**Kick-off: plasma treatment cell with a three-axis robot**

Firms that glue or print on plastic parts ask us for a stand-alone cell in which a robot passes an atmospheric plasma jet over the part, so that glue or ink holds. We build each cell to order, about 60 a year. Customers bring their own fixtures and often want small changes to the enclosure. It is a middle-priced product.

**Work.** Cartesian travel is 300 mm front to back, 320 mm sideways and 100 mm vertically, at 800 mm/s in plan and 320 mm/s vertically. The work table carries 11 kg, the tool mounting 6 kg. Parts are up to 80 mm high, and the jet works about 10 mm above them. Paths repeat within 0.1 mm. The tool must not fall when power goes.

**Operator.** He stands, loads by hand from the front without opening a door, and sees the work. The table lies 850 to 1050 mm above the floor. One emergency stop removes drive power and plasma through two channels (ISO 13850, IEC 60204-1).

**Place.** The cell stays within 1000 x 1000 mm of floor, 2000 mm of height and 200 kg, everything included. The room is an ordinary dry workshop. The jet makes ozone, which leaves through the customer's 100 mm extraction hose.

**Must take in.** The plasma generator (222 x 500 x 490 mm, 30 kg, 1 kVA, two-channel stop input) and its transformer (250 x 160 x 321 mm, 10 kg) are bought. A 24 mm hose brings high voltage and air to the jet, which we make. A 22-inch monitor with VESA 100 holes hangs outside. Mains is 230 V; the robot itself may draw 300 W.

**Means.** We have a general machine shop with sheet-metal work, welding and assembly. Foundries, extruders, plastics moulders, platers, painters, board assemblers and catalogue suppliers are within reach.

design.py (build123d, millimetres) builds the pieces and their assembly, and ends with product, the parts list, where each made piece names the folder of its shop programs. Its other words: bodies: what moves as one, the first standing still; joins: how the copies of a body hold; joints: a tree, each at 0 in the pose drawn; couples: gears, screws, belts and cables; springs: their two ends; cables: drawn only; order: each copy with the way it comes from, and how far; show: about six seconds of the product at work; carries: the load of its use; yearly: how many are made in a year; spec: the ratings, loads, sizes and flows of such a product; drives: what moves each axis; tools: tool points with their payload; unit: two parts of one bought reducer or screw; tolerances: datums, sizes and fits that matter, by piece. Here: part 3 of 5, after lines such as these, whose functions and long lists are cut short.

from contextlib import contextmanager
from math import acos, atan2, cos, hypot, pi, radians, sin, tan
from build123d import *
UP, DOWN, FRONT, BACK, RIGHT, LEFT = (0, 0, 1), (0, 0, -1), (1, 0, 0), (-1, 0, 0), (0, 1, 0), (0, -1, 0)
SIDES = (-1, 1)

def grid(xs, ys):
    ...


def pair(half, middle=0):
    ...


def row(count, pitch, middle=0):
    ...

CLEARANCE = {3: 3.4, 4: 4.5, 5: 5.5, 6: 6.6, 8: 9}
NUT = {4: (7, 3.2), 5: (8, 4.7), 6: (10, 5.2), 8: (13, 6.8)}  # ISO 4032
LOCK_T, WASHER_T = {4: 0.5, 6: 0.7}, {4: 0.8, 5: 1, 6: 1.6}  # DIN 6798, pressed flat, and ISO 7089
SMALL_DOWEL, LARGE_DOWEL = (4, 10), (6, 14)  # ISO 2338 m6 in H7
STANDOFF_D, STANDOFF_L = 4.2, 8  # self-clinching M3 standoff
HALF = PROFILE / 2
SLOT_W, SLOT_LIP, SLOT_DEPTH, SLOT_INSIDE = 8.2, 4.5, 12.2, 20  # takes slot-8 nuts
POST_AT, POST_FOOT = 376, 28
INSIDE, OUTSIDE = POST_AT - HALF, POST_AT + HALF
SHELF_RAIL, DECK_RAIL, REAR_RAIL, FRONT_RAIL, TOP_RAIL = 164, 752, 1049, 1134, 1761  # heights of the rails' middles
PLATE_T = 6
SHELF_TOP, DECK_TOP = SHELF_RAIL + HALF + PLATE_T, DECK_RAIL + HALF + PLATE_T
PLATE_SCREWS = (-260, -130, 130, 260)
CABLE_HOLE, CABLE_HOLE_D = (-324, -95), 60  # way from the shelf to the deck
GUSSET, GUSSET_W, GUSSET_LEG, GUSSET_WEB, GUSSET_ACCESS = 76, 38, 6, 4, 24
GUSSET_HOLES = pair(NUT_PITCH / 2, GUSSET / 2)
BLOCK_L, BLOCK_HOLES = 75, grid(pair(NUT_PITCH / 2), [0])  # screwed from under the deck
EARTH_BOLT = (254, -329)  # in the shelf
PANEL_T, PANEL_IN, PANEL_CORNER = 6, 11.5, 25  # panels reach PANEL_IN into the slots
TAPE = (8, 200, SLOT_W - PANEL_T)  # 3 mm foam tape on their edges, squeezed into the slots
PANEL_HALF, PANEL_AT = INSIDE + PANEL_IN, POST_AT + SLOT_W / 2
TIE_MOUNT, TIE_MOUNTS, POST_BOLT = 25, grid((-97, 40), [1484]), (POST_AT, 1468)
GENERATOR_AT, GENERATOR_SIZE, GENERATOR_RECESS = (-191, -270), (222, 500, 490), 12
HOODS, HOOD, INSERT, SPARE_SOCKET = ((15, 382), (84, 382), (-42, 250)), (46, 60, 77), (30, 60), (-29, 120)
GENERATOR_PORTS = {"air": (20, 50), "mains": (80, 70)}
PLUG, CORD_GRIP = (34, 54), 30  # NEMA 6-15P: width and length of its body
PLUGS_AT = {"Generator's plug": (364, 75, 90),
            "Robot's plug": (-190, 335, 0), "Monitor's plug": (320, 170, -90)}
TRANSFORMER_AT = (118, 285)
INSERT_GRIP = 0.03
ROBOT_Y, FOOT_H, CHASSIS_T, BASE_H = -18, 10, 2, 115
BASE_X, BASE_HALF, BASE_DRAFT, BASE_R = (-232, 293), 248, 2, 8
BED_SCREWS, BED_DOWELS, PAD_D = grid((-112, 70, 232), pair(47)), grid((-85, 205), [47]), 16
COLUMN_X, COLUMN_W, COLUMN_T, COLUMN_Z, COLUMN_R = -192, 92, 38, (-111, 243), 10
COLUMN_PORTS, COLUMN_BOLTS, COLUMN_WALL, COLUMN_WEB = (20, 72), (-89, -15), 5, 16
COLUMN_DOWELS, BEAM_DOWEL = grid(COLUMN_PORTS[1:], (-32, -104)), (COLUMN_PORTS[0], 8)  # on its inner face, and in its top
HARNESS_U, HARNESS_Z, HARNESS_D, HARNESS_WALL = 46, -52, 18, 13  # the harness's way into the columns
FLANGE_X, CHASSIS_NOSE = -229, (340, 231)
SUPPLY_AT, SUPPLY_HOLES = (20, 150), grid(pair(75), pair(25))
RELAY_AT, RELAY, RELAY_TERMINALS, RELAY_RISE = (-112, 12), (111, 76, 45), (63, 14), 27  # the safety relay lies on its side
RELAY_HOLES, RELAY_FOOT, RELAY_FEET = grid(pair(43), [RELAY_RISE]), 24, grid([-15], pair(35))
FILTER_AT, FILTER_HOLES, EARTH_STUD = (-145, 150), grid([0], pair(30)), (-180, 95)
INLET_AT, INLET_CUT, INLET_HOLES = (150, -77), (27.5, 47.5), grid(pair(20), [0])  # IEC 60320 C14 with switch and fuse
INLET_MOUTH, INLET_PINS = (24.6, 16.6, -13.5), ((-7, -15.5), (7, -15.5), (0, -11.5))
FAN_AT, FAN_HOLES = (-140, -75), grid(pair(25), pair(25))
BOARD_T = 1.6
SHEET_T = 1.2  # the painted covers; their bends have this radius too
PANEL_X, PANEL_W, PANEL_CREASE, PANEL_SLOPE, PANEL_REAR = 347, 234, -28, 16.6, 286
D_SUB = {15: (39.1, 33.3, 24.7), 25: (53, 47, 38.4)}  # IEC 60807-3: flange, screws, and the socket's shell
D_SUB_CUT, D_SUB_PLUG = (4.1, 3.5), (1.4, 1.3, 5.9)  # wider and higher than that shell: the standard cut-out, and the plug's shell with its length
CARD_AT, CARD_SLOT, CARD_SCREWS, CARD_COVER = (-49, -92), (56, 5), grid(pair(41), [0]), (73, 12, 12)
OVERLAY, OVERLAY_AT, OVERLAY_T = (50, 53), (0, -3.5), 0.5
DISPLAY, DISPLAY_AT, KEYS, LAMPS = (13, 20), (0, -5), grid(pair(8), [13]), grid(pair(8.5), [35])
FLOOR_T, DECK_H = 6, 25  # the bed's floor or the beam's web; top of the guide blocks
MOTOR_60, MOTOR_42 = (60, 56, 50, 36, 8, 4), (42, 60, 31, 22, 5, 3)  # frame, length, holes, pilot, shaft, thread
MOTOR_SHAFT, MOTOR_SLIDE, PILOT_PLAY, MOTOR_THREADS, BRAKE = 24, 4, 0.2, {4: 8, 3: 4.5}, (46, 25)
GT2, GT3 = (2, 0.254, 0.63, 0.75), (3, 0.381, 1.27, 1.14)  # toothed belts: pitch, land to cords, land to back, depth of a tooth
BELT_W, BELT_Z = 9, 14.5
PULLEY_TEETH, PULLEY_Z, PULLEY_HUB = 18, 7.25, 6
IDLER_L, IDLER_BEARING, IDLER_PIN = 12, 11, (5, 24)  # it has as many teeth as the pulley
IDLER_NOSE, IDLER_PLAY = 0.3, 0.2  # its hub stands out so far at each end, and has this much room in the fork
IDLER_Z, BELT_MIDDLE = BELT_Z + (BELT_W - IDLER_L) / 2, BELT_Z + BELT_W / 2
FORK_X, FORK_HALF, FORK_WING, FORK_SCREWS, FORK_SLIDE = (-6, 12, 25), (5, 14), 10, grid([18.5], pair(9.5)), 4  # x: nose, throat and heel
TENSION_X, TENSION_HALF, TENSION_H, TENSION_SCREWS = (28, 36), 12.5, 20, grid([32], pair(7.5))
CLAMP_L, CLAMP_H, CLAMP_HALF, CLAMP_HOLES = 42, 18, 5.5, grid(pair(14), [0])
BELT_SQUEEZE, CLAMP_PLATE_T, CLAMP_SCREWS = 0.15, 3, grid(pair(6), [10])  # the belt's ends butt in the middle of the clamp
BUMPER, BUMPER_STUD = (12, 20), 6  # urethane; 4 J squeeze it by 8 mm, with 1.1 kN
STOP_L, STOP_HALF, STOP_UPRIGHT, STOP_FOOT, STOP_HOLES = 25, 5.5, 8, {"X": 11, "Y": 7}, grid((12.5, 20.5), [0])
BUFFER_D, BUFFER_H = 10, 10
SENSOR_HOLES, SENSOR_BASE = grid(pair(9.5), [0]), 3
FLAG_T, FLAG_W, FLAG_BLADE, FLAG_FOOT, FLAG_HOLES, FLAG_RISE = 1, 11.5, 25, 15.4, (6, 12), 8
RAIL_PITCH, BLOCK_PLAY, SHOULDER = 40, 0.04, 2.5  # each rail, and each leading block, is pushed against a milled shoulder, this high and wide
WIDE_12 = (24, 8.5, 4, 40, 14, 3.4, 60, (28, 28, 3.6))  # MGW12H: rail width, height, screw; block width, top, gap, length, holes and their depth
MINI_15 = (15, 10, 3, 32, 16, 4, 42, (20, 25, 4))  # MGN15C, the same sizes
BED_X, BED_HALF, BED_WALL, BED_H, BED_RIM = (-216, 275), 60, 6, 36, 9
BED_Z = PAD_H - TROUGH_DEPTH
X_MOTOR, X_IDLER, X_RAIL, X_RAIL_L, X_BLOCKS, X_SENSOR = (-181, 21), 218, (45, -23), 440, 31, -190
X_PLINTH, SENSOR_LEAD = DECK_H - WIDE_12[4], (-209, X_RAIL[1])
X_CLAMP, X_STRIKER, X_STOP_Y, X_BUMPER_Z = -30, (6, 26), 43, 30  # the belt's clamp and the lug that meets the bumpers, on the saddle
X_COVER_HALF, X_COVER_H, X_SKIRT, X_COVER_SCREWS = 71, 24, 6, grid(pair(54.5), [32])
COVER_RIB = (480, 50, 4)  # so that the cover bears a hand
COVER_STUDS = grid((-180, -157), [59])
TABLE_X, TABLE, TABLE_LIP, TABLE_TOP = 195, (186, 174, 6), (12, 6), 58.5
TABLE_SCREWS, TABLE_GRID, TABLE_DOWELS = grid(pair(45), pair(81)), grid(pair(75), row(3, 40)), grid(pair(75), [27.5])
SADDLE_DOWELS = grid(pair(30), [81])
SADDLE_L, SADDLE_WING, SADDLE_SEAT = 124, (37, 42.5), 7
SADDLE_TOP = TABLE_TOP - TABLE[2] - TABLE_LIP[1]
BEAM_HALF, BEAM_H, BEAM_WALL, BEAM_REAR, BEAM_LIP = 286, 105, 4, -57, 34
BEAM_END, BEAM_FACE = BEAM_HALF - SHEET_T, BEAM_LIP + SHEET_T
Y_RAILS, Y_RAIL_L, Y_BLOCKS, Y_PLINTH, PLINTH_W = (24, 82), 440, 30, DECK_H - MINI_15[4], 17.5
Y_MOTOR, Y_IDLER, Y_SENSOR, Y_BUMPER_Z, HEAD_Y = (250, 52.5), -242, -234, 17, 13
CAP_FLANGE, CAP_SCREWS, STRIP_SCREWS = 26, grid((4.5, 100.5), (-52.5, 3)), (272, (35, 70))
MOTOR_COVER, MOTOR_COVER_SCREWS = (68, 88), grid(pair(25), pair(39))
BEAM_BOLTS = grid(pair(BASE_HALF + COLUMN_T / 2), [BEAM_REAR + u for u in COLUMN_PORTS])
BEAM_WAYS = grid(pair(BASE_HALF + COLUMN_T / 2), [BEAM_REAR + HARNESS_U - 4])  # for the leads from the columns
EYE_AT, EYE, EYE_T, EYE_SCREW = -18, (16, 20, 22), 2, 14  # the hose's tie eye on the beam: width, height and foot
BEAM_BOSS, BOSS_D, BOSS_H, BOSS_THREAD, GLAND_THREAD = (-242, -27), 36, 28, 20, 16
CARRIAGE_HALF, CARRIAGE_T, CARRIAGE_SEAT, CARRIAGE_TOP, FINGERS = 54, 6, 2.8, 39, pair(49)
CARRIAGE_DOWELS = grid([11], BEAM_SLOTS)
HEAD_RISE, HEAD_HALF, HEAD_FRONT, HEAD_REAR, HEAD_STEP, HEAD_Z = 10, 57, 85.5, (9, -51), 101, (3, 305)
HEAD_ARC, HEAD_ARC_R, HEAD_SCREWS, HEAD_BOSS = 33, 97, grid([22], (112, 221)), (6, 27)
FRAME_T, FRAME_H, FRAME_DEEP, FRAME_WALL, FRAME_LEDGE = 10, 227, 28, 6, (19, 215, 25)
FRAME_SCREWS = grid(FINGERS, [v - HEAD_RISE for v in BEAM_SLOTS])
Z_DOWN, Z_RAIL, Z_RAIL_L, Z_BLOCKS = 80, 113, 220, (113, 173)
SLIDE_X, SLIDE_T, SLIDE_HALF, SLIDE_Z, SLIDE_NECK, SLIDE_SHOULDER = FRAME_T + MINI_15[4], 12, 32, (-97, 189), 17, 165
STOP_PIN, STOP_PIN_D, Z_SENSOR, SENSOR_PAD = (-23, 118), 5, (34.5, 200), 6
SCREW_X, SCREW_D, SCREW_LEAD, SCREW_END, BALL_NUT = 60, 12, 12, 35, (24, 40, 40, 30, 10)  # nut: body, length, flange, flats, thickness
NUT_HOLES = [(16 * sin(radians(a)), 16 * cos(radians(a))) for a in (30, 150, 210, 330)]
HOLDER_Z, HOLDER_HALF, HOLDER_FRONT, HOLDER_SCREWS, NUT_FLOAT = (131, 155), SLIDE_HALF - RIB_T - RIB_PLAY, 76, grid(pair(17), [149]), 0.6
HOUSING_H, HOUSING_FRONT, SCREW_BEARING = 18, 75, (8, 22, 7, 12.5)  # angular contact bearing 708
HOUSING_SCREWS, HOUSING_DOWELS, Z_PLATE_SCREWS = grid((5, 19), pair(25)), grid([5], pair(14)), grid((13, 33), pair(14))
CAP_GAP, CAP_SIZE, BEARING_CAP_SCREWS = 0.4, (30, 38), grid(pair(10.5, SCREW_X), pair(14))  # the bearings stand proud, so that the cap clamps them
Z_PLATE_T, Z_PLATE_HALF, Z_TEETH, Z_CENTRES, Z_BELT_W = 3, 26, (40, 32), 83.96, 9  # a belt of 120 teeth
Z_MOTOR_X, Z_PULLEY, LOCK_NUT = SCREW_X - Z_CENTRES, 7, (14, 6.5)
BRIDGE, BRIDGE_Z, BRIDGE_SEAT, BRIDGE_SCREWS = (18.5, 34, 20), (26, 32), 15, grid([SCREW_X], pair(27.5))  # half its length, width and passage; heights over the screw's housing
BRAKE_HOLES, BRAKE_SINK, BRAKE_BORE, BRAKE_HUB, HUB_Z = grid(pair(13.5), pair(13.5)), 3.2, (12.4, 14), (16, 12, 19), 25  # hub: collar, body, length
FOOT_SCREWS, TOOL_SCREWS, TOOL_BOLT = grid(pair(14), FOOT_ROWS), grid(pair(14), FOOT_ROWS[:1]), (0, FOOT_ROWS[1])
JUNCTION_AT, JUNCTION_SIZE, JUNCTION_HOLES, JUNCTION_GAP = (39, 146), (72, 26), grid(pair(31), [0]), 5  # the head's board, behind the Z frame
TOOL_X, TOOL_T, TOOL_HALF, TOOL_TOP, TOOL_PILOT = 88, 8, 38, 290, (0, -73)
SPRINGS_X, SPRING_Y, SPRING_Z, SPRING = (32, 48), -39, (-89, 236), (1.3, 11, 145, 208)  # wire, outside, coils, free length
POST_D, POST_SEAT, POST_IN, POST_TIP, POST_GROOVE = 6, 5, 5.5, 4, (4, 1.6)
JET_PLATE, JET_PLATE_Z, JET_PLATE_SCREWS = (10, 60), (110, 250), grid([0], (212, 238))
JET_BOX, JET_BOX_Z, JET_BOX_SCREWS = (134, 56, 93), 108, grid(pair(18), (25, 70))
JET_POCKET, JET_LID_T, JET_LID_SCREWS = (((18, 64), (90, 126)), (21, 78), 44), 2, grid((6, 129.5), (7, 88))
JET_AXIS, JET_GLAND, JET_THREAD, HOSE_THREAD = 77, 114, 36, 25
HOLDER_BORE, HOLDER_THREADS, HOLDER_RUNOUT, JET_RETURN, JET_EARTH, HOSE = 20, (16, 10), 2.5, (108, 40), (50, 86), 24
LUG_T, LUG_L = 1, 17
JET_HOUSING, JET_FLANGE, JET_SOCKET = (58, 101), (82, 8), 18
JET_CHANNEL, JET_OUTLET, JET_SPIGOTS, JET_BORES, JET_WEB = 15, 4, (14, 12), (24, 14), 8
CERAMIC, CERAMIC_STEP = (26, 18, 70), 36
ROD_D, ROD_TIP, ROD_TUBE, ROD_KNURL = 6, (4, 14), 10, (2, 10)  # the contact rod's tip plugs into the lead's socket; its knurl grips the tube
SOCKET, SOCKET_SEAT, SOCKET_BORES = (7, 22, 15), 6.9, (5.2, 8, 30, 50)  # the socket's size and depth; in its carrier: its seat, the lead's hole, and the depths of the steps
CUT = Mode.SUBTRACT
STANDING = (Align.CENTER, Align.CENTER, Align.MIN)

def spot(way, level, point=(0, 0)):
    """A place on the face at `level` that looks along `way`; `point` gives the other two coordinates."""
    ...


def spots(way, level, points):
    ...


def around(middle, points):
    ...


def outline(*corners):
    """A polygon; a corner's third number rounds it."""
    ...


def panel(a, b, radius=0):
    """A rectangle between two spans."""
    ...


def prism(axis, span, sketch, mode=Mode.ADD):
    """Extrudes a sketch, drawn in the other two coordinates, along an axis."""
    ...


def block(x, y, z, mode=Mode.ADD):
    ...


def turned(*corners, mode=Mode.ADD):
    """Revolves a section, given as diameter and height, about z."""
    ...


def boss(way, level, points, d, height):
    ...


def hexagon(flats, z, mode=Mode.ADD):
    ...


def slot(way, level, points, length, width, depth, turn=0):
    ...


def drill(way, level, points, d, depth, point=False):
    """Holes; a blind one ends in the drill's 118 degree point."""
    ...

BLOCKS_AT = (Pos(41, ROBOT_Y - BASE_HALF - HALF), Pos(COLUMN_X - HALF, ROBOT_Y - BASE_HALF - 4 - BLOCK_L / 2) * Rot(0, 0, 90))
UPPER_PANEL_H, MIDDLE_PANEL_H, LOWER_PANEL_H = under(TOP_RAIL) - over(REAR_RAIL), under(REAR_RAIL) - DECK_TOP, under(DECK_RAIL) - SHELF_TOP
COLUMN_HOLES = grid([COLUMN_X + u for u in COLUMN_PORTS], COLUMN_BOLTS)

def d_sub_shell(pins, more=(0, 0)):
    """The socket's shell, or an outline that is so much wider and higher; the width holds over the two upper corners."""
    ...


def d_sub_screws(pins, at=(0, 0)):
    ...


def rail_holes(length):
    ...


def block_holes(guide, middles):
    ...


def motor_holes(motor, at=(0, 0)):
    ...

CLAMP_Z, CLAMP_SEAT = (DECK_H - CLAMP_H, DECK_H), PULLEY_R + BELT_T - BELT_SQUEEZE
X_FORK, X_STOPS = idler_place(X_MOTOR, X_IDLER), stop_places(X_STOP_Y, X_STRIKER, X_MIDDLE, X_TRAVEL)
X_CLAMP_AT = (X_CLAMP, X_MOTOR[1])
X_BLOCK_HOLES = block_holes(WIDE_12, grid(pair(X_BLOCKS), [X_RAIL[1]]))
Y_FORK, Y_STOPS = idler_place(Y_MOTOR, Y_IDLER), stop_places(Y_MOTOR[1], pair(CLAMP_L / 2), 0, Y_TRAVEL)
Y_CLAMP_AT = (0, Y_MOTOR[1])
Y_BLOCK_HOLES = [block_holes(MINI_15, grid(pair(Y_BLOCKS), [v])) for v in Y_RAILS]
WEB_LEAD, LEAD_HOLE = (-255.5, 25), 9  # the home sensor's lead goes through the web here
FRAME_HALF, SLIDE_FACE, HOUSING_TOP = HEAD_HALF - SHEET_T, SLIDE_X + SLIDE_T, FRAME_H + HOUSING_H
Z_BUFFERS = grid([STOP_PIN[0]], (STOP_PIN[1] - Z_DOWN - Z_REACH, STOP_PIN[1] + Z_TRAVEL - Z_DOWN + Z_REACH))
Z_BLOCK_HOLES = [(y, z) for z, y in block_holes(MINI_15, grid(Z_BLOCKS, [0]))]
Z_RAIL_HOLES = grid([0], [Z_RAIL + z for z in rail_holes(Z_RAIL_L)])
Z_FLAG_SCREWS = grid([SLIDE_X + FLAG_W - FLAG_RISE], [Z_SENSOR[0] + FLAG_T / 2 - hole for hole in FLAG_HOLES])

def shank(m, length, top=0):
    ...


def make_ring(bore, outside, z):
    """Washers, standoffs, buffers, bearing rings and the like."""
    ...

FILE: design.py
def make_generator():
    (wide, long, high), recess = GENERATOR_SIZE, GENERATOR_RECESS
    with BuildPart() as generator:  # its end face with the sockets is at y = 0
        prism("y", (0, long), panel(pair(wide / 2), (6, high), 5))
        prism("y", (0, recess), panel(pair(wide / 2 - 10), (22, high - 16), 3), CUT)
        boss(UP, 0, grid(pair(wide / 2 - 25), (40, long - 40)), 28, 6)
        for x, z in HOODS:  # sockets with their locking levers
            block(pair(HOOD[0] / 2 - 2, x), (-15, recess), pair(HOOD[2] / 2 + 4, z))
            block(pair(HOOD[0] / 2 + 3, x), (-13, -3), pair(4, z + HOOD[2] / 2 + 8))
            block(pair(INSERT[0] / 2, x), (-15, -3), pair(INSERT[1] / 2, z), CUT)
        block(pair(INSERT[0] / 2, SPARE_SOCKET[0]), (recess, recess + 12), pair(INSERT[1] / 2, SPARE_SOCKET[1]), CUT)
        prism("y", (2, recess), panel(pair(36, 58), pair(36, 132), 6))  # the fan's guard
        for d in (62, 46, 30):
            with Locations(spot(LEFT, 2, (58, 132))):
                add(make_ring(d - 10, d, (-5, 0)), mode=CUT)
        for x, z in ((20, 250), (60, 250), (-70, 330), *GENERATOR_PORTS.values()):  # fuses, the air's fitting and the cord's gland
            boss(LEFT, recess, [(x, z)], 18, 10)
    return generator.part


def make_hood():
    wide, deep, high = HOOD
    with BuildPart() as hood:  # heavy-duty plug with its gland underneath
        block(pair(wide / 2), (-deep, 0), pair(high / 2))
        fillet(hood.edges().filter_by(Axis.Y) + hood.edges().group_by(Axis.Y)[0], 5)
        boss(DOWN, -high / 2, [(0, -36)], 32, 14)
        boss(DOWN, -high / 2, [(0, -36)], 26, 26)
        block(pair(INSERT[0] / 2 + INSERT_GRIP), (0, 12), pair(INSERT[1] / 2))
    return hood.part


def make_blind_cover():
    with BuildPart() as cover:  # lid of the generator's spare socket
        prism("y", (-30, 0), panel(pair(26), pair(38), 6))
        prism("y", (-36, -30), panel(pair(16), pair(28), 5))
        block(pair(INSERT[0] / 2 + INSERT_GRIP), (0, 12), pair(INSERT[1] / 2))
    return cover.part


def make_transformer():
    with BuildPart() as transformer:
        block(pair(117), pair(52), (0, 251))
        for x in row(12, 20):  # cooling ribs
            block(pair(3, x), pair(60), (0, 251))
        prism("z", (251, 321), panel((-123, 127), pair(80), 6))
        boss(LEFT, -80, [(82, 283)], 34, 22)  # the hose's fitting
        boss(LEFT, -80, [(40, 292)], 24, 5)
        boss(FRONT, 117, [(0, 181)], 8, 14)  # earth stud
    return transformer.part


def make_supply():
    with BuildPart() as supply:  # 215 x 115 x 30, nine terminals at its rear end
        block((-90.5, 107.5), pair(57.5), (0, 30))
        block((-107.5, -90.5), pair(57.5), (0, 1.5))
        block((-105.5, -90.5), pair(44), (0, 17))
        for y in row(10, 9.5):
            block((-105.5, -90.5), pair(0.75, y), (17, 25))
        slot(UP, 30, grid(row(3, 56, 8), row(8, 12)), 44, 5, 1)
        drill(DOWN, 0, SUPPLY_HOLES, 4, 5)
    return supply.part


def make_safety_relay():
    (deep, high, wide), (shoulder, ledge) = RELAY, RELAY_TERMINALS
    with BuildPart() as relay:  # x = 0 on its back
        block((0, shoulder), pair(high / 2), pair(wide / 2))
        block((0, deep), pair(high / 2 - ledge), pair(wide / 2))
        prism("x", (0, 2), panel(pair(RELAY_HOLES[1][0] + 4.5), pair(5), 2))  # fixing tabs
        drill(FRONT, 2, grid(pair(RELAY_HOLES[1][0]), [0]), CLEARANCE[4], 2)
        boss(FRONT, shoulder, grid(pair((high - ledge) / 2), row(6, 7)), 5.5, 1)  # terminal screws
    return relay.part


def make_filter():
    with BuildPart() as part:
        prism("z", (0, 29), panel(pair(25), pair(22), 3))
        prism("z", (0, 1), panel(pair(8), pair(36), 4))
        drill(UP, 1, FILTER_HOLES, CLEARANCE[4], 1)
        for y in row(3, 12):  # tabs
            block(pair(33), pair(0.4, y), pair(3, 18))
    return part.part


def inlet_mouth(grow=0):
    half, rise = INLET_MOUTH[0] / 2 + grow, INLET_MOUTH[1] / 2 + grow
    edge = [(half, -rise), (half, rise - 5), (half - 5, rise)]
    return Pos(0, INLET_MOUTH[2]) * outline(*edge, *[(-x, y) for x, y in reversed(edge)])


def make_inlet():
    with BuildPart() as inlet:
        prism("z", (0, 3), outline((-15, -26, 2), (15, -26, 2), (26, 0, 6), (15, 26, 2), (-15, 26, 2), (-26, 0, 6)))
        prism("z", (-24, 0), panel(pair(INLET_CUT[0] / 2 - 0.2), pair(INLET_CUT[1] / 2 - 0.2), 2.3))
        prism("z", (-13.5, 3), inlet_mouth(), CUT)
        for x, y in INLET_PINS:
            block(pair(1, x), pair(2, y), (-13.5, 1.5))
            block(pair(0.4, x), pair(2.4, y), (-32, -24))
        prism("y", pair(6.3, 14), outline((-9, 3), (9, 3), (9, 7), (0, 4.5), (-9, 4)))  # rocker
        drill(UP, 3, INLET_HOLES, CLEARANCE[3], 3)
    return inlet.part


def make_inlet_plug():
    with BuildPart() as plug:
        prism("z", (-13.5, 3), inlet_mouth(INSERT_GRIP))
        prism("z", (3, 33), panel(pair(14), pair(10, INLET_MOUTH[2]), 3))
        boss(UP, 33, [(0, INLET_MOUTH[2])], 11, 14)
        for x, y in INLET_PINS:
            block(pair(1.2, x), pair(2.2, y), (-13.5, 2), CUT)
    return plug.part


def make_mains_plug():
    wide, long = PLUG
    with BuildPart() as plug:  # z = 0 where the cord goes in
        prism("z", (0, long), panel(pair(wide / 2), pair(wide / 2), 6))
        chamfer(plug.edges().group_by(Axis.Z)[0], 4)
        for y in pair(9):  # blades and earth pin of NEMA 6-15P
            block(pair(0.75, 3.2), pair(3.2, y), (long, long + 17))
        boss(UP, long, [(-8.7, 0)], 4.8, 21)
        drill(DOWN, 0, [(0, 0)], 8.4, CORD_GRIP)
    return plug.part


def make_fan():
    with BuildPart() as fan:
        prism("z", (0, 25), panel(pair(30), pair(30), 4))
        drill(UP, 25, [(0, 0)], 57, 25)
        drill(UP, 25, FAN_HOLES, 4.3, 25)
        boss(UP, 0, [(0, 0)], 31, 24)
        block(pair(29), pair(2), (0, 3))
        for k in range(7):  # blades
            with Locations(Rot(0, 0, 360 / 7 * k) * Pos(21, 0, 14) * Rot(50, 0, 0)):
                Box(13, 16, 1.2)
    return fan.part


def make_d_socket(pins):
    flange, _, shell = D_SUB[pins]
    with BuildPart() as socket:  # z = 0 behind the panel
        prism("z", (-1, 0), panel(pair(flange / 2), pair(6.25), 1))
        prism("z", (0, 6), d_sub_shell(pins))
        prism("z", (-9, -1), panel(pair(shell / 2 + 0.5), pair(5), 1))
        boss(DOWN, -1, d_sub_screws(pins), 5.5, 4)
        drill(UP, 0, d_sub_screws(pins), 3, 5)
        drill(UP, 6, grid(row(pins // 2 + 1, 2.77), [1.42]) + grid(row(pins // 2, 2.77), [-1.42]), 1.2, 3)
    return socket.part


def make_jack_post():
    with BuildPart() as post:
        hexagon(4.8, (0, 4.6))
        boss(DOWN, 0, [(0, 0)], 3, 6)
        drill(UP, 4.6, [(0, 0)], 3, 3.6)
    return post.part

def make_d_plug():
    half = D_SUB[15][0] / 2
    with BuildPart() as plug:  # z = 0 on the jack posts
        prism("y", pair(8), outline((-half, 0), (half, 0), (half, 22, 2), (9, 25), (9, 40, 2), (-9, 40, 2), (-9, 25), (-half, 22, 2)))
        prism("z", (-D_SUB_PLUG[2], 0), d_sub_shell(15, D_SUB_PLUG[:2]))
        prism("z", (-D_SUB_PLUG[2], 0), d_sub_shell(15, (0.3, 0.3)), CUT)
        block(pair(9), pair(0.2), (39.5, 40), CUT)  # the seam between the hood's halves
        for side in SIDES:
            block((side * 8.5, side * 9), pair(0.2), (25, 40), CUT)
        drill(RIGHT, 8, grid(pair(5), [31]), 4.5, 1.5)  # its two screws
        boss(UP, 20, d_sub_screws(15), 5, 22)  # thumb screws
        boss(DOWN, 0, d_sub_screws(15), 3, 3)
    return plug.part


def make_card_socket():
    with BuildPart() as socket:
        block(pair(45), pair(5), (-4, 0))
        block(pair(31), pair(5), (-42, 0))
        block(pair(CARD_SLOT[0] / 2 - 6), pair(1.7), (0, 9))  # the card
        drill(UP, 0, CARD_SCREWS, 3, 4)
    return socket.part


KEYPAD_GAP = STANDOFF_L  # from the slope's face down to the panel board


def make_display():
    with BuildPart() as display:
        Box(*DISPLAY, KEYPAD_GAP + OVERLAY_T, align=STANDING)
    return display.part


def make_key():
    with BuildPart() as key:
        Box(6, 6, 4, align=STANDING)
        turned((0, 4), (7, 4), (7, KEYPAD_GAP + 1.5, 0.8), (0, KEYPAD_GAP + 1.5))
    return key.part


def make_lamp():
    with BuildPart() as lamp:
        turned((0, 0), (5.8, 0), (5.8, 3), (5, 3), (5, KEYPAD_GAP + 3, 2.4), (0, KEYPAD_GAP + 3))
    return lamp.part


def make_stator(motor):
    frame, long, _, pilot, shaft, thread = motor
    half, cut = frame / 2, frame / 14
    section = outline(*[(a * (half - cut * (a * b * k > 0)), b * (half - cut * (a * b * k < 0))) for a, b in ((1, 1), (-1, 1), (-1, -1), (1, -1)) for k in SIDES])
    with BuildPart() as stator:
        prism("z", (-long, 0), section)
        boss(UP, 0, [(0, 0)], pilot, 1.6)
        drill(UP, -8, [(0, 0)], 0.6 * frame + 0.4, long - 16)
        drill(UP, 1.6, [(0, 0)], shaft + 0.1, long + 1.6)
        drill(UP, 0, motor_holes(motor), thread, MOTOR_THREADS[thread])
    return stator.part


def make_rotor(motor):
    frame, long, _, _, shaft, _ = motor
    with BuildPart() as rotor:
        turned((0, 1 - long), (shaft, 1 - long), (shaft, 8.1 - long), (0.6 * frame, 8.1 - long), (0.6 * frame, -8.1), (shaft, -8.1),
               (shaft, MOTOR_SHAFT - 0.4), (shaft - 0.8, MOTOR_SHAFT), (0, MOTOR_SHAFT))
        block((shaft / 2 - 0.5, shaft), pair(shaft), (2.5, MOTOR_SHAFT), CUT)  # the set screw's flat
    return rotor.part


def make_brake():
    (d, long), (bore, deep) = BRAKE, BRAKE_BORE
    with BuildPart() as brake:  # z = 0 on its bridge
        turned((bore, 0), (d, 0), (d, long, 2), (0, long), (0, deep), (bore, deep))
        drill(DOWN, 0, BRAKE_HOLES, 3, 5)
    return brake.part


def make_brake_hub():
    collar, d, long = BRAKE_HUB
    with BuildPart() as hub:
        turned((6, 0), (collar, 0), (collar, PULLEY_HUB), (d, PULLEY_HUB), (d, long), (6, long))
        drill(FRONT, 8, [(0, PULLEY_HUB / 2)], 3, 8)
    return hub.part


def pulley_radius(form, teeth):
    return teeth * form[0] / (2 * pi) - form[1]


def flanged_rim(form, teeth, z):
    """Teeth between two flanges, which end at the heights z."""
    r, (pitch, _, _, deep) = pulley_radius(form, teeth), form
    with BuildSketch() as toothed:
        Circle(r)
        with PolarLocations(r, teeth):
            SlotOverall(2 * deep, 0.6 * pitch, mode=CUT)
    for level in (z[0], z[1] - 1):
        boss(UP, level, [(0, 0)], round(2 * r + 4), 1)
    prism("z", (z[0] + 1, z[1] - 1), toothed.sketch)


def make_pulley(form, teeth, bore, belt):
    top = PULLEY_HUB + belt + 2.5
    with BuildPart() as pulley:
        boss(UP, 0, [(0, 0)], 16, PULLEY_HUB)
        flanged_rim(form, teeth, (PULLEY_HUB, top))
        drill(DOWN, 0, [(0, 0)], bore, top)
        drill(FRONT, 8, [(0, PULLEY_HUB / 2)], 3, 8)
    return pulley.part


def make_idler():
    with BuildPart() as idler:
        flanged_rim(GT3, PULLEY_TEETH, (0, IDLER_L))
        drill(DOWN, 0, [(0, 0)], IDLER_BEARING, IDLER_L)
    return idler.part


def make_idler_hub():
    bore, body, top = IDLER_PIN[0], IDLER_BEARING - 0.1, IDLER_L + IDLER_NOSE
    with BuildPart() as hub:
        turned((bore, -IDLER_NOSE), (bore + 2, -IDLER_NOSE), (bore + 2, 0), (body, 0), (body, IDLER_L), (bore + 2, IDLER_L), (bore + 2, top), (bore, top))
    return hub.part


def make_bumper():
    d, long = BUMPER
    with BuildPart() as bumper:
        turned(*shank(4, BUMPER_STUD), (d, 0), (d, long, 1.5), (0, long))
    return bumper.part


def make_belt(form, a, ra, b, rb, wide):
    line, spread = atan2(b[1] - a[1], b[0] - a[0]), acos((ra - rb) / hypot(b[0] - a[0], b[1] - a[1]))
    with BuildSketch() as loop:
        for grow, mode in ((form[2], Mode.ADD), (0, CUT)):
            def on(wheel, r, angle):
                return (wheel[0] + (r + grow) * cos(line + angle), wheel[1] + (r + grow) * sin(line + angle))
            with BuildLine():
                ThreePointArc(on(a, ra, spread), on(a, ra, pi), on(a, ra, -spread))
                Line(on(a, ra, -spread), on(b, rb, -spread))
                ThreePointArc(on(b, rb, -spread), on(b, rb, 0), on(b, rb, spread))
                Line(on(b, rb, spread), on(a, ra, spread))
            make_face(mode=mode)
    with BuildPart() as belt:
        prism("z", (0, wide), loop.sketch)
    return belt.part


def guide_section(guide, play=0):
    half, high = guide[0] / 2 + play, guide[1]
    edge = [(half, 0), (half, high - 4.5 + play / 2), (half - 1.2, high - 3.3 + play / 2), (half - 1.2, high - 2.7 - play / 2), (half, high - 1.5 - play / 2), (half, high + play)]
    return outline(*edge, *[(-y, z) for y, z in reversed(edge)])


def make_guide_rail(guide, length):
    holes = grid(rail_holes(length), [0])
    with BuildPart() as rail:
        prism("x", pair(length / 2), guide_section(guide))
        drill(UP, guide[1], holes, guide[2] + 0.5, guide[1])
        drill(UP, guide[1], holes, 2 * guide[2], 4.5)
    return rail.part


def make_guide_block(guide):
    _, _, _, wide, top, gap, long, _ = guide
    with BuildPart() as carriage:
        block(pair(long / 2 - 6), pair(wide / 2), (gap, top))
        block(pair(long / 2), pair(wide / 2 - 0.4), (gap, top - 0.4))  # end caps with their wipers
        prism("x", pair(long / 2), guide_section(guide, BLOCK_PLAY), CUT)
        drill(UP, top, block_holes(guide, [(0, 0)]), 3, guide[7][2])
    return carriage.part


def make_sensor():
    with BuildPart() as sensor:  # slotted optical switch, 5 mm gap
        prism("z", (0, SENSOR_BASE), panel(pair(13), pair(6.7), 2))
        block(pair(3.5), pair(6.7), (0, 15))
        block(pair(3.5), pair(2.5), (6, 15), CUT)
        drill(UP, SENSOR_BASE, SENSOR_HOLES, 3.2, SENSOR_BASE)
    return sensor.part


BEARINGS_TOP = HOUSING_TOP + CAP_GAP
SCREW_SEAT, SCREW_THREAD = BEARINGS_TOP - 2 * SCREW_BEARING[2], BEARINGS_TOP - 1  # the thread begins inside the upper bearing
Z_PULLEY_AT = HOUSING_TOP + Z_PULLEY
SCREW_TOP = HOUSING_TOP + HUB_Z + BRAKE_HUB[2]


def make_ball_screw():
    top = SCREW_TOP
    with BuildPart() as screw:  # its upper end is machined for the bearings, the lock nut, the pulley and the brake's hub
        turned((0, SCREW_END), (SCREW_D - 2, SCREW_END), (SCREW_D, SCREW_END + 1), (SCREW_D, SCREW_SEAT), (8, SCREW_SEAT), (8, Z_PULLEY_AT),
               (6, Z_PULLEY_AT), (6, top - 0.4), (5.2, top), (0, top))
        block((2.5, 4), pair(4), (Z_PULLEY_AT + 0.5, top), CUT)  # the set screws' flat
    return screw.part


def make_ball_nut():
    body, long, flange, flats, t = BALL_NUT
    with BuildPart() as nut:  # z = 0 where the flange bears
        turned((SCREW_D + 0.1, -t), (flange, -t), (flange, 0), (body, 0), (body, long - t), (SCREW_D + 0.1, long - t))
        block(pair(flats / 2), pair(flange), (-t, long), Mode.INTERSECT)
        drill(UP, 0, NUT_HOLES, CLEARANCE[4], t)
    return nut.part


def make_lock_nut():
    flats, high = LOCK_NUT
    with BuildPart() as nut:  # its boss bears on the inner ring only
        turned((8, 0), (12, 0), (12, 0.5), (17, 0.5), (17, high), (8, high))
        block(pair(flats / 2), pair(flats / 2), (0, high), Mode.INTERSECT)
    return nut.part


def make_stop_pin():
    long, wall, slit = 24, 1, 0.6
    with BuildPart() as pin:  # slotted, and 0.4 larger until it is driven in
        with Locations((0, 0, -long / 2)):
            Cylinder(STOP_PIN_D / 2, long)
            chamfer(pin.edges().filter_by(GeomType.CIRCLE), wall, wall / 2)
            Cylinder(STOP_PIN_D / 2 - wall, long, mode=CUT)
        block(pair(slit / 2), (-STOP_PIN_D, 0), (-long, 0), CUT)
    return pin.part


def make_earth_lug():
    with BuildPart() as lug:
        boss(UP, 0, [(0, 0)], 9.5, LUG_T)
        block((0, LUG_L - 7), pair(2.5), (0, LUG_T))
        boss(FRONT, LUG_L - 8, [(0, 3)], 6, 8)
        drill(FRONT, LUG_L, [(0, 3)], 4, 8)
        drill(UP, LUG_T, [(0, 0)], 4.3, LUG_T)
    return lug.part


def make_lead_socket():
    d, long, deep = SOCKET
    with BuildPart() as socket:  # z = 0 at its crimped end
        turned((0, 0), (d, 0), (d, -long), (ROD_TIP[0] + 1.6, -long), (ROD_TIP[0], 1 - long), (ROD_TIP[0], deep - long), (0, deep - long))
    return socket.part


def make_tie_mount():
    with BuildPart() as mount:
        prism("z", (0, 2), panel(pair(TIE_MOUNT / 2), pair(TIE_MOUNT / 2), 2))
        block(pair(5), pair(5), (2, 6))
        block(pair(2.5), pair(5), (2, 4), CUT)
    return mount.part


def make_o_ring(bore, cord):
    with BuildPart() as ring:
        Torus((bore + cord) / 2, cord / 2)
    return ring.part


def make_ceramic_tube():
    outside, bore, long = CERAMIC
    with BuildPart() as tube:
        turned((JET_CHANNEL, 0), (outside, 0), (outside, long), (bore, long), (bore, CERAMIC_STEP), (JET_CHANNEL, CERAMIC_STEP))
    return tube.part


def bearing_ring(bearing, inner):
    bore, outside, wide, shoulder = bearing
    return make_ring(bore, shoulder, (0, wide)) if inner else make_ring(shoulder + 0.2, outside, (0, wide))


# ======== Where the copies stand, in the order of assembly

PLACES, BODIES, JOINS, STEPS = {}, {"frame": []}, [], [[]]
SCREW_NAMES = {"ISO4762": "Cap screw", "ISO7380": "Button screw", "ISO10642": "Countersunk screw", "ISO7045": "Pan screw", "ISO4026": "Set screw"}
CAP, BUTTON, SUNK, PAN, SET = SCREW_NAMES
SCREWS = {}
HERE = Location()


def point(frame, *at):
    return [round(c, 3) for c in (frame * Pos(*at)).position]


def heading(frame, way):
    return [round(c, 5) for c in (frame * Pos(way)).position - frame.position]


def corner(origin, x_dir, y_dir):
    return Location(Plane(origin=origin, x_dir=x_dir, z_dir=Vector(x_dir).cross(Vector(y_dir))))


def place(piece, places, body="frame"):
    """Adds copies of a piece, and gives their names."""
    places = places if isinstance(places, list) else [places]
    known = PLACES.setdefault(piece, [])
    names = [f"{piece}-{len(known) + k + 1}" for k in range(len(places))]
    known += places
    if body != "frame":
        BODIES.setdefault(body, []).extend(names)
    return names


def step(names, way=None, travel=0, **words):
    STEPS[-1].append({"put": names, **({"from": list(way), "travel": travel} if way else {}), **words})


def fit(piece, places, way=None, travel=0, body="frame", to=None, by=None, **words):
    """Puts copies in, from `way`; `by` names their join `to` another copy."""
    names = place(piece, places, body)
    step(names, way, travel, **words)
    JOINS.extend([name, to, by] for name in names if to)
    return names[0]


def fit_on(piece, frame, way, level, points, travel, body="frame", **words):
    return fit(piece, [frame * at for at in spots(way, level, points)], heading(frame, way), travel, body, **words)


def screws(standard, m, length, frame, way, level, points, body="frame", travel=0):
    """On the axes and the head, all screws and set screws get medium thread lock."""
    name = f"{SCREW_NAMES[standard]} M{m}x{length}"
    SCREWS[name] = (standard, m, length)
    fit_on(name, frame, way, level, points, travel or length + 10, body)


@contextmanager
def group(name, way=None, travel=0, **words):
    """What is put in inside is built aside first, and then goes in as one."""
    STEPS.append([])
    yield
    steps = STEPS.pop()
    STEPS[-1].append({"group": name, "steps": steps})
    step(["@" + name], way, travel, **words)


def dowels(size, frame, way, level, points, depth, host, body="frame"):
    """Dowels that go so deep into the face at `level`."""
    fit_on("Dowel {}x{}".format(*size), frame, way, level - depth * sum(way), points, depth + 35, body, to=host, by="press")


def slot_nuts(piece, frame, way, points, along, travel, level=0, body="frame"):
    """Nuts slid into the slot of the face that looks along `way`."""
    fit(piece, [frame * at for at in spots(way, level - SLOT_LIP * sum(way), points)], along, travel, body)


# ---- Shelf, deck and posts
QUARTERS = [Rot(0, 0, 90 * k) for k in range(4)]
RAIL_SLIDE = 2 * INSIDE + 30


def gusset_at(quarter, side, height):
    return quarter * corner((side * INSIDE, -POST_AT, height - HALF), (-side, 0, 0), DOWN)


def platform(piece, height):
    plate = fit(piece, Pos(0, 0, height + HALF))
    for quarter in QUARTERS:
        rail = quarter * Pos(0, -POST_AT, height)
        fit("Rail", rail, DOWN, 20)
        slot_nuts("Slot nut", rail, UP, grid(PLATE_SCREWS, [0]), heading(rail, FRONT), RAIL_SLIDE, HALF)
        screws(SUNK, 6, 16, rail, UP, HALF + PLATE_T, grid(PLATE_SCREWS, [0]))
        for side in SIDES:
            at = gusset_at(quarter, side, height)
            slot_nuts("Double slot nut", at, RIGHT, [(GUSSET / 2, 0)], heading(at, BACK), GUSSET + 10)
            fit("Gusset", at, DOWN, 20)
            screws(BUTTON, 6, 16, at, RIGHT, GUSSET_LEG, grid(GUSSET_HOLES, [0]), travel=GUSSET + 10)
    return plate


def gusset_nuts(height):
    for quarter in QUARTERS:
        for side in SIDES:
            slot_nuts("Double slot nut", gusset_at(quarter, side, height), FRONT, [(GUSSET / 2, 0)], UP, TOP_RAIL + GUSSET - height)


def gusset_screws(height):
    for quarter in QUARTERS:
        for side in SIDES:
            screws(BUTTON, 6, 16, gusset_at(quarter, side, height), FRONT, GUSSET_LEG, grid(GUSSET_HOLES, [0]), travel=GUSSET + 10)


def upright(x, z):
    return corner((x, 0, z), RIGHT, UP)


def taped(piece, at, middle, inner):
    """A pane with foam tape along two edges, on the face that looks along `inner`."""
    name = fit(piece, at)
    level = PANEL_T if inner == UP else 0
    fit_on("Foam tape", at, inner, level, grid(pair(INSIDE + TAPE[0] / 2), [middle]), 10, to=name, by="glue")
    return name


def pane(piece, at, height, inner):
    with group(f"pane {len(PLACES.get('Foam tape', [])) // 2 + 1}", UP, round(TOP_RAIL - at.position.Z)):
        return taped(piece, at, height / 2, inner)


with group("shelf"):
    SHELF = platform("Shelf", SHELF_RAIL)
for k, quarter in enumerate(QUARTERS):
    at = quarter * Pos(POST_AT, POST_AT, 0)
    with group(f"post {k + 1}", heading(quarter, (0.5 ** 0.5, 0.5 ** 0.5, 0)), 80):
        fit("Post", Pos(at.position) * Pos(0, 0, POST_FOOT))
        fit("Nut M8", at * Pos(0, 0, POST_FOOT - NUT[8][1]), DOWN, 15)
        fit("Levelling foot", at, DOWN, 40)
gusset_nuts(SHELF_RAIL)
gusset_screws(SHELF_RAIL)
pane("Lower rear panel", upright(-PANEL_AT, SHELF_TOP), LOWER_PANEL_H, UP)

GENERATOR, TRANSFORMER = Pos(*GENERATOR_AT, SHELF_TOP), Pos(*TRANSFORMER_AT, SHELF_TOP)
PLUGS = {piece: Pos(*at, SHELF_TOP + PLUG[0] / 2) * Rot(0, 0, turn) * Rot(0, 90, 0) for piece, (*at, turn) in PLUGS_AT.items()}
fit("Plasma generator", GENERATOR, UP, 30, to=SHELF, by="rests")
fit("Generator plug", [GENERATOR * Pos(x, -15, z) for x, z in HOODS], LEFT, 30, to="Plasma generator-1", by="press")
fit("Socket lid", GENERATOR * Pos(SPARE_SOCKET[0], GENERATOR_RECESS, SPARE_SOCKET[1]), LEFT, 60, to="Plasma generator-1", by="press")
fit("Transformer", TRANSFORMER, UP, 30, to=SHELF, by="rests")
screws(BUTTON, 6, 16, HERE, DOWN, SHELF_TOP - PLATE_T, [EARTH_BOLT])
fit_on("Toothed washer M6", HERE, UP, SHELF_TOP, [EARTH_BOLT], 20)  # bites through the anodising
fit_on("Nut M6", HERE, UP, SHELF_TOP + LOCK_T[6], [EARTH_BOLT], 20)
for piece, at in PLUGS.items():
    fit(piece, at, UP, 30, to=SHELF, by="rests")

gusset_nuts(DECK_RAIL)
with group("deck", UP, TOP_RAIL - DECK_RAIL + 2 * GUSSET):
    DECK = platform("Deck", DECK_RAIL)
    for at in BLOCKS_AT:
        at = Pos(0, 0, DECK_TOP + HALF) * at
        fit("Locating block", at, UP, 20)
        slot_nuts("Double slot nut", at, DOWN, [(0, 0)], heading(at, BACK), BLOCK_L, -HALF)
        screws(BUTTON, 6, 16, at, DOWN, -HALF - PLATE_T, BLOCK_HOLES)
gusset_screws(DECK_RAIL)
fit("Grommet", Pos(*CABLE_HOLE, DECK_TOP), UP, 20, to=DECK, by="press")

# ---- The robot
ROBOT = Pos(0, ROBOT_Y, DECK_TOP + FOOT_H + CHASSIS_T + BASE_H)
BED = ROBOT * Pos(0, 0, BED_Z)
SADDLE = BED * Pos(TABLE_X, 0, 0)
BEAM = ROBOT * corner((COLUMN_X - BEAM_REAR, 0, COLUMN_Z[1]), RIGHT, UP)
CARRIAGE = BEAM * Pos(HEAD_Y, 0, 0)
HEAD = Pos(point(CARRIAGE, 0, HEAD_RISE, CARRIAGE_TOP))
TOOL_POST = HEAD * Pos(TOOL_X + TOOL_T + HALF, 0, 0)
JET_HOLDER = TOOL_POST * Pos(HALF + JET_PLATE[0], 0, JET_BOX_Z)
JET = JET_HOLDER * Pos(JET_AXIS, 0, 0)
POCKET_FLOOR_Y = JET_POCKET[2] - JET_BOX[1] / 2
JET_BODY_AT = JET * Pos(0, 0, -JET_HOUSING[1])
EARTH_LUG = JET_HOLDER * corner((JET_EARTH[0], JET_BOX[1] / 2 + LOCK_T[4], JET_EARTH[1]), BACK, UP)
JUNCTION = HEAD * corner((-JUNCTION_GAP, *JUNCTION_AT), UP, RIGHT)
BRACKET = ROBOT * Pos(*RELAY_AT, -BASE_H)
REAR_WALL = ROBOT * corner((FLANGE_X, 0, 0), LEFT, UP)  # seen from behind
FRONT_WALL = ROBOT * corner((PANEL_X - SHEET_T, 0, 0), RIGHT, UP)


def behind(at):
    return REAR_WALL * Pos(-at[0], at[1])


def lock_pulley(at, shaft, body):
    screws(SET, 3, 4, at, FRONT, shaft / 2 - 0.5 + 4, [(0, PULLEY_HUB / 2)], body)


def pulley_on(piece, at, shaft, body):
    fit(piece, at, heading(at, UP), MOTOR_SHAFT + 5, body)
    lock_pulley(at, shaft, body)


def bearing(name, at, way, outer, inner):
    """Both rings go in together; `outer` and `inner` are their bodies."""
    step([place(f"{name} {ring} ring", at, body)[0] for ring, body in (("outer", outer), ("inner", inner))], way, 20)


def belt_drive(axis, unit, motor, motor_seat_z, fork_at, clamp, body):
    """Motor, belt and idler of a belt axis."""
    up, at = heading(unit, UP), unit * Pos(*motor)
    with group(f"{axis} motor", heading(unit, DOWN), 95):
        step(place("Motor 60 stator", at) + place("Motor 60 rotor", at, f"{axis} rotor"))
        pulley_on("Pulley 18", at * Pos(0, 0, PULLEY_Z), MOTOR_60[4], f"{axis} rotor")
    screws(BUTTON, 4, 12 if motor_seat_z == FLOOR_T else 16, unit, UP, motor_seat_z, motor_holes(MOTOR_60, motor), travel=45)
    at = unit * fork_at
    with group(f"{axis} belt", up, 45):  # the belt is threaded round the idler and clamped on the bench; still slack, it goes over the pulley's flange
        fork, wheel = fit("Idler fork", at), at * Pos(0, 0, IDLER_Z)
        step(place("Idler hub", wheel) + place("Idler", wheel, f"{axis} idler"), heading(at, BACK), 25)
        fit("Idler pin", at * Pos(0, 0, FLOOR_T), up, 30, to=fork, by="press")
        fit("Tension block", at, heading(at, FRONT), 10)
        screws(CAP, 4, 20, at, FRONT, TENSION_X[1], [(0, BELT_MIDDLE)])  # sets 70 N in each run, before the fork is tightened
        fit(f"{axis} belt", unit * Pos(0, 0, BELT_Z), in_place="wound")
        fit("Belt clamp", clamp, heading(unit, DOWN), 25, body)
        fit("Clamp plate", clamp * Pos(0, CLAMP_SEAT, 0), heading(clamp, RIGHT), 10, body)
        screws(CAP, 3, 10, clamp, RIGHT, CLAMP_SEAT + CLAMP_PLATE_T, CLAMP_SCREWS, body)
    screws(CAP, 4, 25, at, UP, FLOOR_T + TENSION_H, TENSION_SCREWS, travel=45)
    fit_on("Washer M4", at, UP, FLOOR_T + FORK_WING, FORK_SCREWS, 45)
    screws(CAP, 4, 16, at, UP, FLOOR_T + FORK_WING + WASHER_T[4], FORK_SCREWS, travel=45)


def end_stops(axis, unit, stops, height):
    for k, stop in enumerate(stops, 1):
        with group(f"{axis} stop {k}", heading(unit, UP), 45):
            fit(f"{axis} stop", unit * stop)
            fit_on("Bumper", unit * stop, BACK, 0, [(0, height)], 15)
        screws(CAP, 4, STOP_FOOT[axis] + FLOOR_T - 1, unit * stop, UP, FLOOR_T + STOP_FOOT[axis], STOP_HOLES, travel=45)


def home_sensor(at, body="frame"):
    fit("Home sensor", at, heading(at, UP), 35, body)
    screws(CAP, 3, 10, at, UP, SENSOR_BASE, SENSOR_HOLES, body, 35)


def home_flag(at, body):
    fit("Home flag", at, heading(at, RIGHT), 10, body)
    screws(PAN, 3, 6, at, RIGHT, FLAG_T, grid(FLAG_HOLES, [0]), body, 30)


def carrier_flag(carrier, end, rail_y, body):
    home_flag(carrier * Pos(-end, rail_y - FLAG_T / 2, DECK_H + CARRIAGE_T / 2) * Rot(0, 0, 90), body)


def d_socket(pins, wall, thickness, plug):
    """A D socket behind a wall whose face is z = 0, held by its two jack posts."""
    fit(f"D socket {pins}", wall * Pos(0, 0, -thickness), heading(wall, DOWN), 20)
    fit_on("Jack post", wall, UP, 0, d_sub_screws(pins), 15)
    if plug:
        fit("D plug", wall * Pos(0, 0, 4.6), heading(wall, UP), 20)


def board(piece, frame, holes):
    """A board on four standoffs, whose flush heads are at z = 0."""
    fit(piece, frame * Pos(0, 0, STANDOFF_L), heading(frame, UP), 20)
    screws(PAN, 3, 6, frame, UP, STANDOFF_L + BOARD_T, holes)


def x_unit():
    rail = BED * Pos(*X_RAIL, X_PLINTH)
    dowels(LARGE_DOWEL, BED, UP, 0, BED_DOWELS, LARGE_DOWEL[1] - FLOOR_T, BASE)
    with group("X bed", UP, 40):
        fit("X bed", BED)
        fit("X rail", rail, UP, 35)
        screws(CAP, 4, 12, rail, UP, WIDE_12[1] - 4.5, grid(rail_holes(X_RAIL_L), [0]), travel=40)
        for x in pair(X_BLOCKS):
            fit("X guide block", SADDLE * Pos(x, X_RAIL[1], X_PLINTH), FRONT, 150, "table")
    screws(CAP, 4, 12, BED, UP, FLOOR_T, BED_SCREWS, travel=45)
    belt_drive("X", BED, X_MOTOR, FLOOR_T, X_FORK, SADDLE * Pos(*X_CLAMP_AT), "table")
    end_stops("X", BED, X_STOPS, X_BUMPER_Z)
    home_sensor(BED * Pos(X_SENSOR, X_RAIL[1], X_PLINTH))
    with group("saddle", UP, 40):
        saddle = fit("Saddle", SADDLE, body="table")
        carrier_flag(SADDLE, SADDLE_L / 2, X_RAIL[1], "table")
        dowels(SMALL_DOWEL, SADDLE, UP, SADDLE_TOP, SADDLE_DOWELS, SMALL_DOWEL[1] / 2, saddle, "table")
    screws(CAP, 3, 10, SADDLE, UP, DECK_H + SADDLE_SEAT, X_BLOCK_HOLES, "table", 30)
    screws(CAP, 4, 16, SADDLE, UP, DECK_H + SADDLE_SEAT, around(X_CLAMP_AT, CLAMP_HOLES), "table", 30)
    with group("X cover", UP, 30):
        cover = fit("X cover", BED)
        fit("Cover rib", ROBOT * Pos(sum(BED_X) / 2, 0, X_COVER_H - SHEET_T - COVER_RIB[2] / 2), DOWN, 30, to=cover, by="weld")
        fit_on("Clinch nut M3", ROBOT, DOWN, X_COVER_H - SHEET_T, COVER_STUDS, 30, to=cover, by="press")
        screws(PAN, 3, 6, ROBOT, UP, X_COVER_H, COVER_STUDS)  # for a fixture's cable clamp
    for way, end in zip((BACK, FRONT), BED_X):
        screws(PAN, 3, 8, BED, way, end + way[0] * SHEET_T, X_COVER_SCREWS)
    fit("Table", SADDLE * Pos(0, 0, TABLE_TOP), UP, 20, "table")
    screws(CAP, 4, 16, SADDLE, UP, TABLE_TOP - 4.4, TABLE_SCREWS, "table")

def bridge():
    for side, piece in zip(SIDES, ("Left column", "Right column")):
        at = ROBOT * Pos(COLUMN_X, side * BASE_HALF, 0)
        dowels(LARGE_DOWEL, at, (0, side, 0), 0, COLUMN_DOWELS, LARGE_DOWEL[1] / 2, BASE)
        column = fit(piece, at, (0, side, 0), 20)
        dowels(LARGE_DOWEL, at, UP, COLUMN_Z[1], [(BEAM_DOWEL[0], side * BEAM_DOWEL[1])], LARGE_DOWEL[1] - BEAM_WALL, column)
        screws(CAP, 8, 45, ROBOT, (0, side, 0), side * (BASE_HALF + COLUMN_T - 10), COLUMN_HOLES, travel=60)
        fit_on("Column bush", ROBOT, (0, -side, 0), side * (BASE_HALF + COLUMN_WALL - HARNESS_WALL), [(COLUMN_X + HARNESS_U, HARNESS_Z)], 20, to=BASE, by="press")
    with group("beam", UP, 20):
        beam = fit("Beam", BEAM)
        for side, at in zip(SIDES, BEAM_WAYS):
            fit("Cable bush", BEAM * spot(RIGHT, BEAM_WALL, at), path=[[0, 0, 12], [0, side * 40, 0]], to=beam, by="press")
        fit_on("Lead bush", BEAM, UP, Y_PLINTH, [WEB_LEAD], 40, to=beam, by="press")
        for v in Y_RAILS:
            rail = BEAM * Pos(0, v, Y_PLINTH)
            fit("Y rail", rail, FRONT, 35)
            screws(CAP, 3, 12, rail, UP, MINI_15[1] - 4.5, grid(rail_holes(Y_RAIL_L), [0]), travel=40)
        home_sensor(BEAM * Pos(Y_SENSOR, Y_RAILS[0], Y_PLINTH))
        fit_on("Gland boss", BEAM, RIGHT, BEAM_H, [BEAM_BOSS], 20)
        fit("Gland nut", BEAM * spot(LEFT, BEAM_H - BEAM_WALL, BEAM_BOSS), path=[[0, 0, -12], [0, -70, 0]])
        fit_on("Spiral gland", BEAM, RIGHT, BEAM_H + BOSS_H, [BEAM_BOSS], 20)
        eye = Pos(point(BEAM, EYE_AT, BEAM_H, BEAM_REAR + EYE_T))
        fit("Hose eye", eye, UP, 10)
        screws(PAN, 4, 6, eye, UP, EYE_T, [(EYE_SCREW, 0)])
    screws(BUTTON, 6, 16, BEAM, RIGHT, BEAM_WALL, BEAM_BOLTS, travel=BEAM_H + 20)  # low heads, which the guide blocks pass
    fit_on("Hole plug", BEAM, RIGHT, BEAM_H, BEAM_BOLTS, 10, to=beam, by="snap")
    belt_drive("Y", BEAM, Y_MOTOR, Y_PLINTH, Y_FORK, CARRIAGE * Pos(*Y_CLAMP_AT), "head")
    lower, upper = [[CARRIAGE * Pos(x, v, Y_PLINTH) for x in pair(Y_BLOCKS)] for v in Y_RAILS]
    for at in upper:
        fit("Guide block", at, RIGHT, BEAM_HALF + 100, "head")
    with group("carriage", RIGHT, BEAM_HALF + 100):
        carriage = fit("Y carriage", CARRIAGE, body="head")
        carrier_flag(CARRIAGE, CARRIAGE_HALF, Y_RAILS[0], "head")
        dowels(SMALL_DOWEL, CARRIAGE, UP, CARRIAGE_TOP, CARRIAGE_DOWELS, SMALL_DOWEL[1] / 2, carriage, "head")
        fit("Guide block", lower, BACK, 10, "head")
        screws(CAP, 3, 6, CARRIAGE, UP, DECK_H + CARRIAGE_SEAT, Y_BLOCK_HOLES[0], "head")
    screws(CAP, 3, 6, CARRIAGE, UP, DECK_H + CARRIAGE_SEAT, Y_BLOCK_HOLES[1], "head", 25)
    screws(SUNK, 4, 16, CARRIAGE, UP, DECK_H + CARRIAGE_T, around(Y_CLAMP_AT, CLAMP_HOLES), "head")
    end_stops("Y", BEAM, Y_STOPS, Y_BUMPER_Z)
    fit("Motor cover", BEAM * Pos(*Y_MOTOR, BEAM_REAR - SHEET_T), BACK, 10)
    screws(PAN, 3, 6, BEAM, DOWN, BEAM_REAR - SHEET_T, around(Y_MOTOR, MOTOR_COVER_SCREWS))
    fit("Beam strip", BEAM * Pos(0, 0, BEAM_FACE), FRONT, 20)
    for side in SIDES:
        fit("Beam cap", BEAM * Pos(side * BEAM_END, BEAM_H / 2, 0) * Rot(0, 0, 90 - 90 * side), (0, side, 0), 40)
        screws(PAN, 3, 8, BEAM, (side, 0, 0), side * BEAM_HALF, CAP_SCREWS)
        screws(PAN, 3, 6, BEAM, UP, BEAM_FACE + SHEET_T, grid([side * STRIP_SCREWS[0]], STRIP_SCREWS[1]))


def spring_posts(z, host, body):
    fit_on("Spring post", HEAD, LEFT, -SLIDE_HALF, grid(SPRINGS_X, [z]), 15, body, to=host, by="press")


def z_unit():
    def on_frame(y, z):
        return HEAD * corner((FRAME_T, y, z), UP, LEFT)

    with group("Z frame", FRONT, 30):
        frame = fit("Z frame", HEAD, body="head")
        dowels(SMALL_DOWEL, HEAD, UP, FRAME_H, HOUSING_DOWELS, SMALL_DOWEL[1] / 2, frame, "head")
        fit_on("Board spacer", JUNCTION, UP, -JUNCTION_GAP, JUNCTION_HOLES, 10, "head")
        fit("Head board", JUNCTION, BACK, 10, "head")
        screws(PAN, 3, 12, JUNCTION, UP, BOARD_T, JUNCTION_HOLES, "head")
    screws(CAP, 4, 20, HEAD, FRONT, FRAME_T, FRAME_SCREWS, "head")
    fit("Z rail", on_frame(0, Z_RAIL), FRONT, 30, "head")
    screws(CAP, 3, 12, HEAD, FRONT, FRAME_T + MINI_15[1] - 4.5, Z_RAIL_HOLES, "head")
    for z in reversed(Z_BLOCKS):
        fit("Guide block", on_frame(0, z), DOWN, z + 30, "slide")
    fit_on("Buffer", HEAD, FRONT, FRAME_T, Z_BUFFERS, 35, "head")
    screws(CAP, 4, 16, HEAD, FRONT, FRAME_T + BUFFER_H, Z_BUFFERS, "head", 30)
    home_sensor(on_frame(*Z_SENSOR) * Pos(0, 0, SENSOR_PAD), "head")
    with group("slide", FRONT, 40):
        slide = fit("Z slide", HEAD, body="slide")
        fit("Stop pin", HEAD * spot(FRONT, SLIDE_FACE - 2, STOP_PIN), BACK, 15, "slide", to=slide, by="press")
        fit("Nut holder", HEAD, FRONT, 30, "slide")
        screws(CAP, 5, 16, HEAD, BACK, SLIDE_X + 5.5, HOLDER_SCREWS, "slide")
        home_flag(HEAD * corner((Z_FLAG_SCREWS[0][0], Z_SENSOR[0] + FLAG_T / 2, SLIDE_SHOULDER), LEFT, UP), "slide")
        spring_posts(SPRING_Z[0], slide, "slide")
    screws(CAP, 3, 10, HEAD, FRONT, SLIDE_X + SADDLE_SEAT, Z_BLOCK_HOLES, "slide")
    spindle = HEAD * Pos(SCREW_X, 0, 0)
    with group("screw housing", UP, 20):
        housing = fit("Screw housing", HEAD, body="head")
        for k in range(2):
            bearing("Bearing 708", spindle * Pos(0, 0, SCREW_SEAT + k * SCREW_BEARING[2]), UP, "head", "Z screw")
        fit("Bearing cap", HEAD * Pos(0, 0, BEARINGS_TOP), UP, 10, "head")
        screws(CAP, 3, 10, HEAD, UP, BEARINGS_TOP + Z_PLATE_T, BEARING_CAP_SCREWS, "head")
        spring_posts(SPRING_Z[1], housing, "head")
    screws(CAP, 4, 16, HEAD, UP, FRAME_H + 8, HOUSING_SCREWS, "head", 30)
    step(place("Ball screw", spindle, "Z screw") + place("Ball nut", spindle * Pos(0, 0, HOLDER_Z[0]), "slide"), DOWN, 235)
    screws(CAP, 4, 16, spindle, DOWN, HOLDER_Z[0] - BALL_NUT[4], NUT_HOLES, "slide")
    fit("Lock nut", spindle * Pos(0, 0, BEARINGS_TOP), UP, 50, "Z screw")
    motor = HEAD * Pos(Z_MOTOR_X, 0, HOUSING_TOP)
    with group("Z motor", UP, 100):
        fit("Z motor plate", HEAD * Pos(0, 0, HOUSING_TOP), body="head")
        step(place("Motor 42 stator", motor, "head") + place("Motor 42 rotor", motor, "Z rotor"), DOWN, 30)
        screws(CAP, 3, 6, motor, UP, Z_PLATE_T, motor_holes(MOTOR_42), "head")
    fit_on("Toothed washer M4", HEAD, UP, HOUSING_TOP + Z_PLATE_T, Z_PLATE_SCREWS, 30, "head")
    screws(CAP, 4, 10, HEAD, UP, HOUSING_TOP + Z_PLATE_T + LOCK_T[4], Z_PLATE_SCREWS, "head", 30)
    driving, driven = motor * Pos(0, 0, Z_PULLEY), spindle * Pos(0, 0, Z_PULLEY_AT)
    with group("Z belt", UP, SCREW_TOP - Z_PULLEY_AT + 5):  # the closed belt doesn't pass a flange: both pulleys are laid in it, and go on to their shafts together
        step(place("Pulley 40", driving, "Z rotor") + place("Pulley 32", driven, "Z screw"))
        fit("Z belt", HEAD * Pos(0, 0, Z_PULLEY_AT + PULLEY_HUB + 1.25), body="head", in_place="wound")
    lock_pulley(driving, MOTOR_42[4], "Z rotor")
    lock_pulley(driven, 6, "Z screw")
    hub = spindle * Pos(0, 0, HOUSING_TOP + HUB_Z)
    fit("Brake hub", hub, UP, 25, "Z screw")
    lock_pulley(hub, 6, "Z screw")
    with group("screw brake", UP, 50):  # finds the hub's line before its bridge is tightened
        fit("Brake bridge", HEAD, body="head")
        fit("Screw brake", spindle * Pos(0, 0, HOUSING_TOP + BRIDGE_Z[1]), UP, 10, "head")
        screws(CAP, 3, 6, HEAD, DOWN, HOUSING_TOP + BRIDGE_Z[0] + BRAKE_SINK, around((SCREW_X, 0), BRAKE_HOLES), "head")
    screws(CAP, 4, 25, HEAD, UP, HOUSING_TOP + BRIDGE_SEAT, BRIDGE_SCREWS, "head", 45)
    fit("Slide foot", HEAD, FRONT, 30, "slide")
    screws(CAP, 5, 16, HEAD, BACK, SLIDE_X + 5.5, FOOT_SCREWS, "slide")
    fit("Balance spring", [HEAD * Pos(x, SPRING_Y, SPRING_Z[0] + POST_D / 2) for x in SPRINGS_X], LEFT, 20, "head")
    with group("head cover", UP, HEAD_Z[1]):
        cover = fit("Head cover", HEAD, body="head")
        fit("Head lid", HEAD, BACK, 20, "head", to=cover, by="weld")
        fit_on("Gland boss", HEAD, UP, HEAD_Z[1], [HEAD_BOSS], 20, "head")
        fit("Gland nut", HEAD * spot(DOWN, HEAD_Z[1] - SHEET_T, HEAD_BOSS), DOWN, 200, "head")
        fit_on("Cable gland M16", HEAD, UP, HEAD_Z[1] + BOSS_H, [HEAD_BOSS], 20, "head")
    for side in SIDES:
        screws(PAN, 3, 6, HEAD, (0, side, 0), side * HEAD_HALF, HEAD_SCREWS, "head")
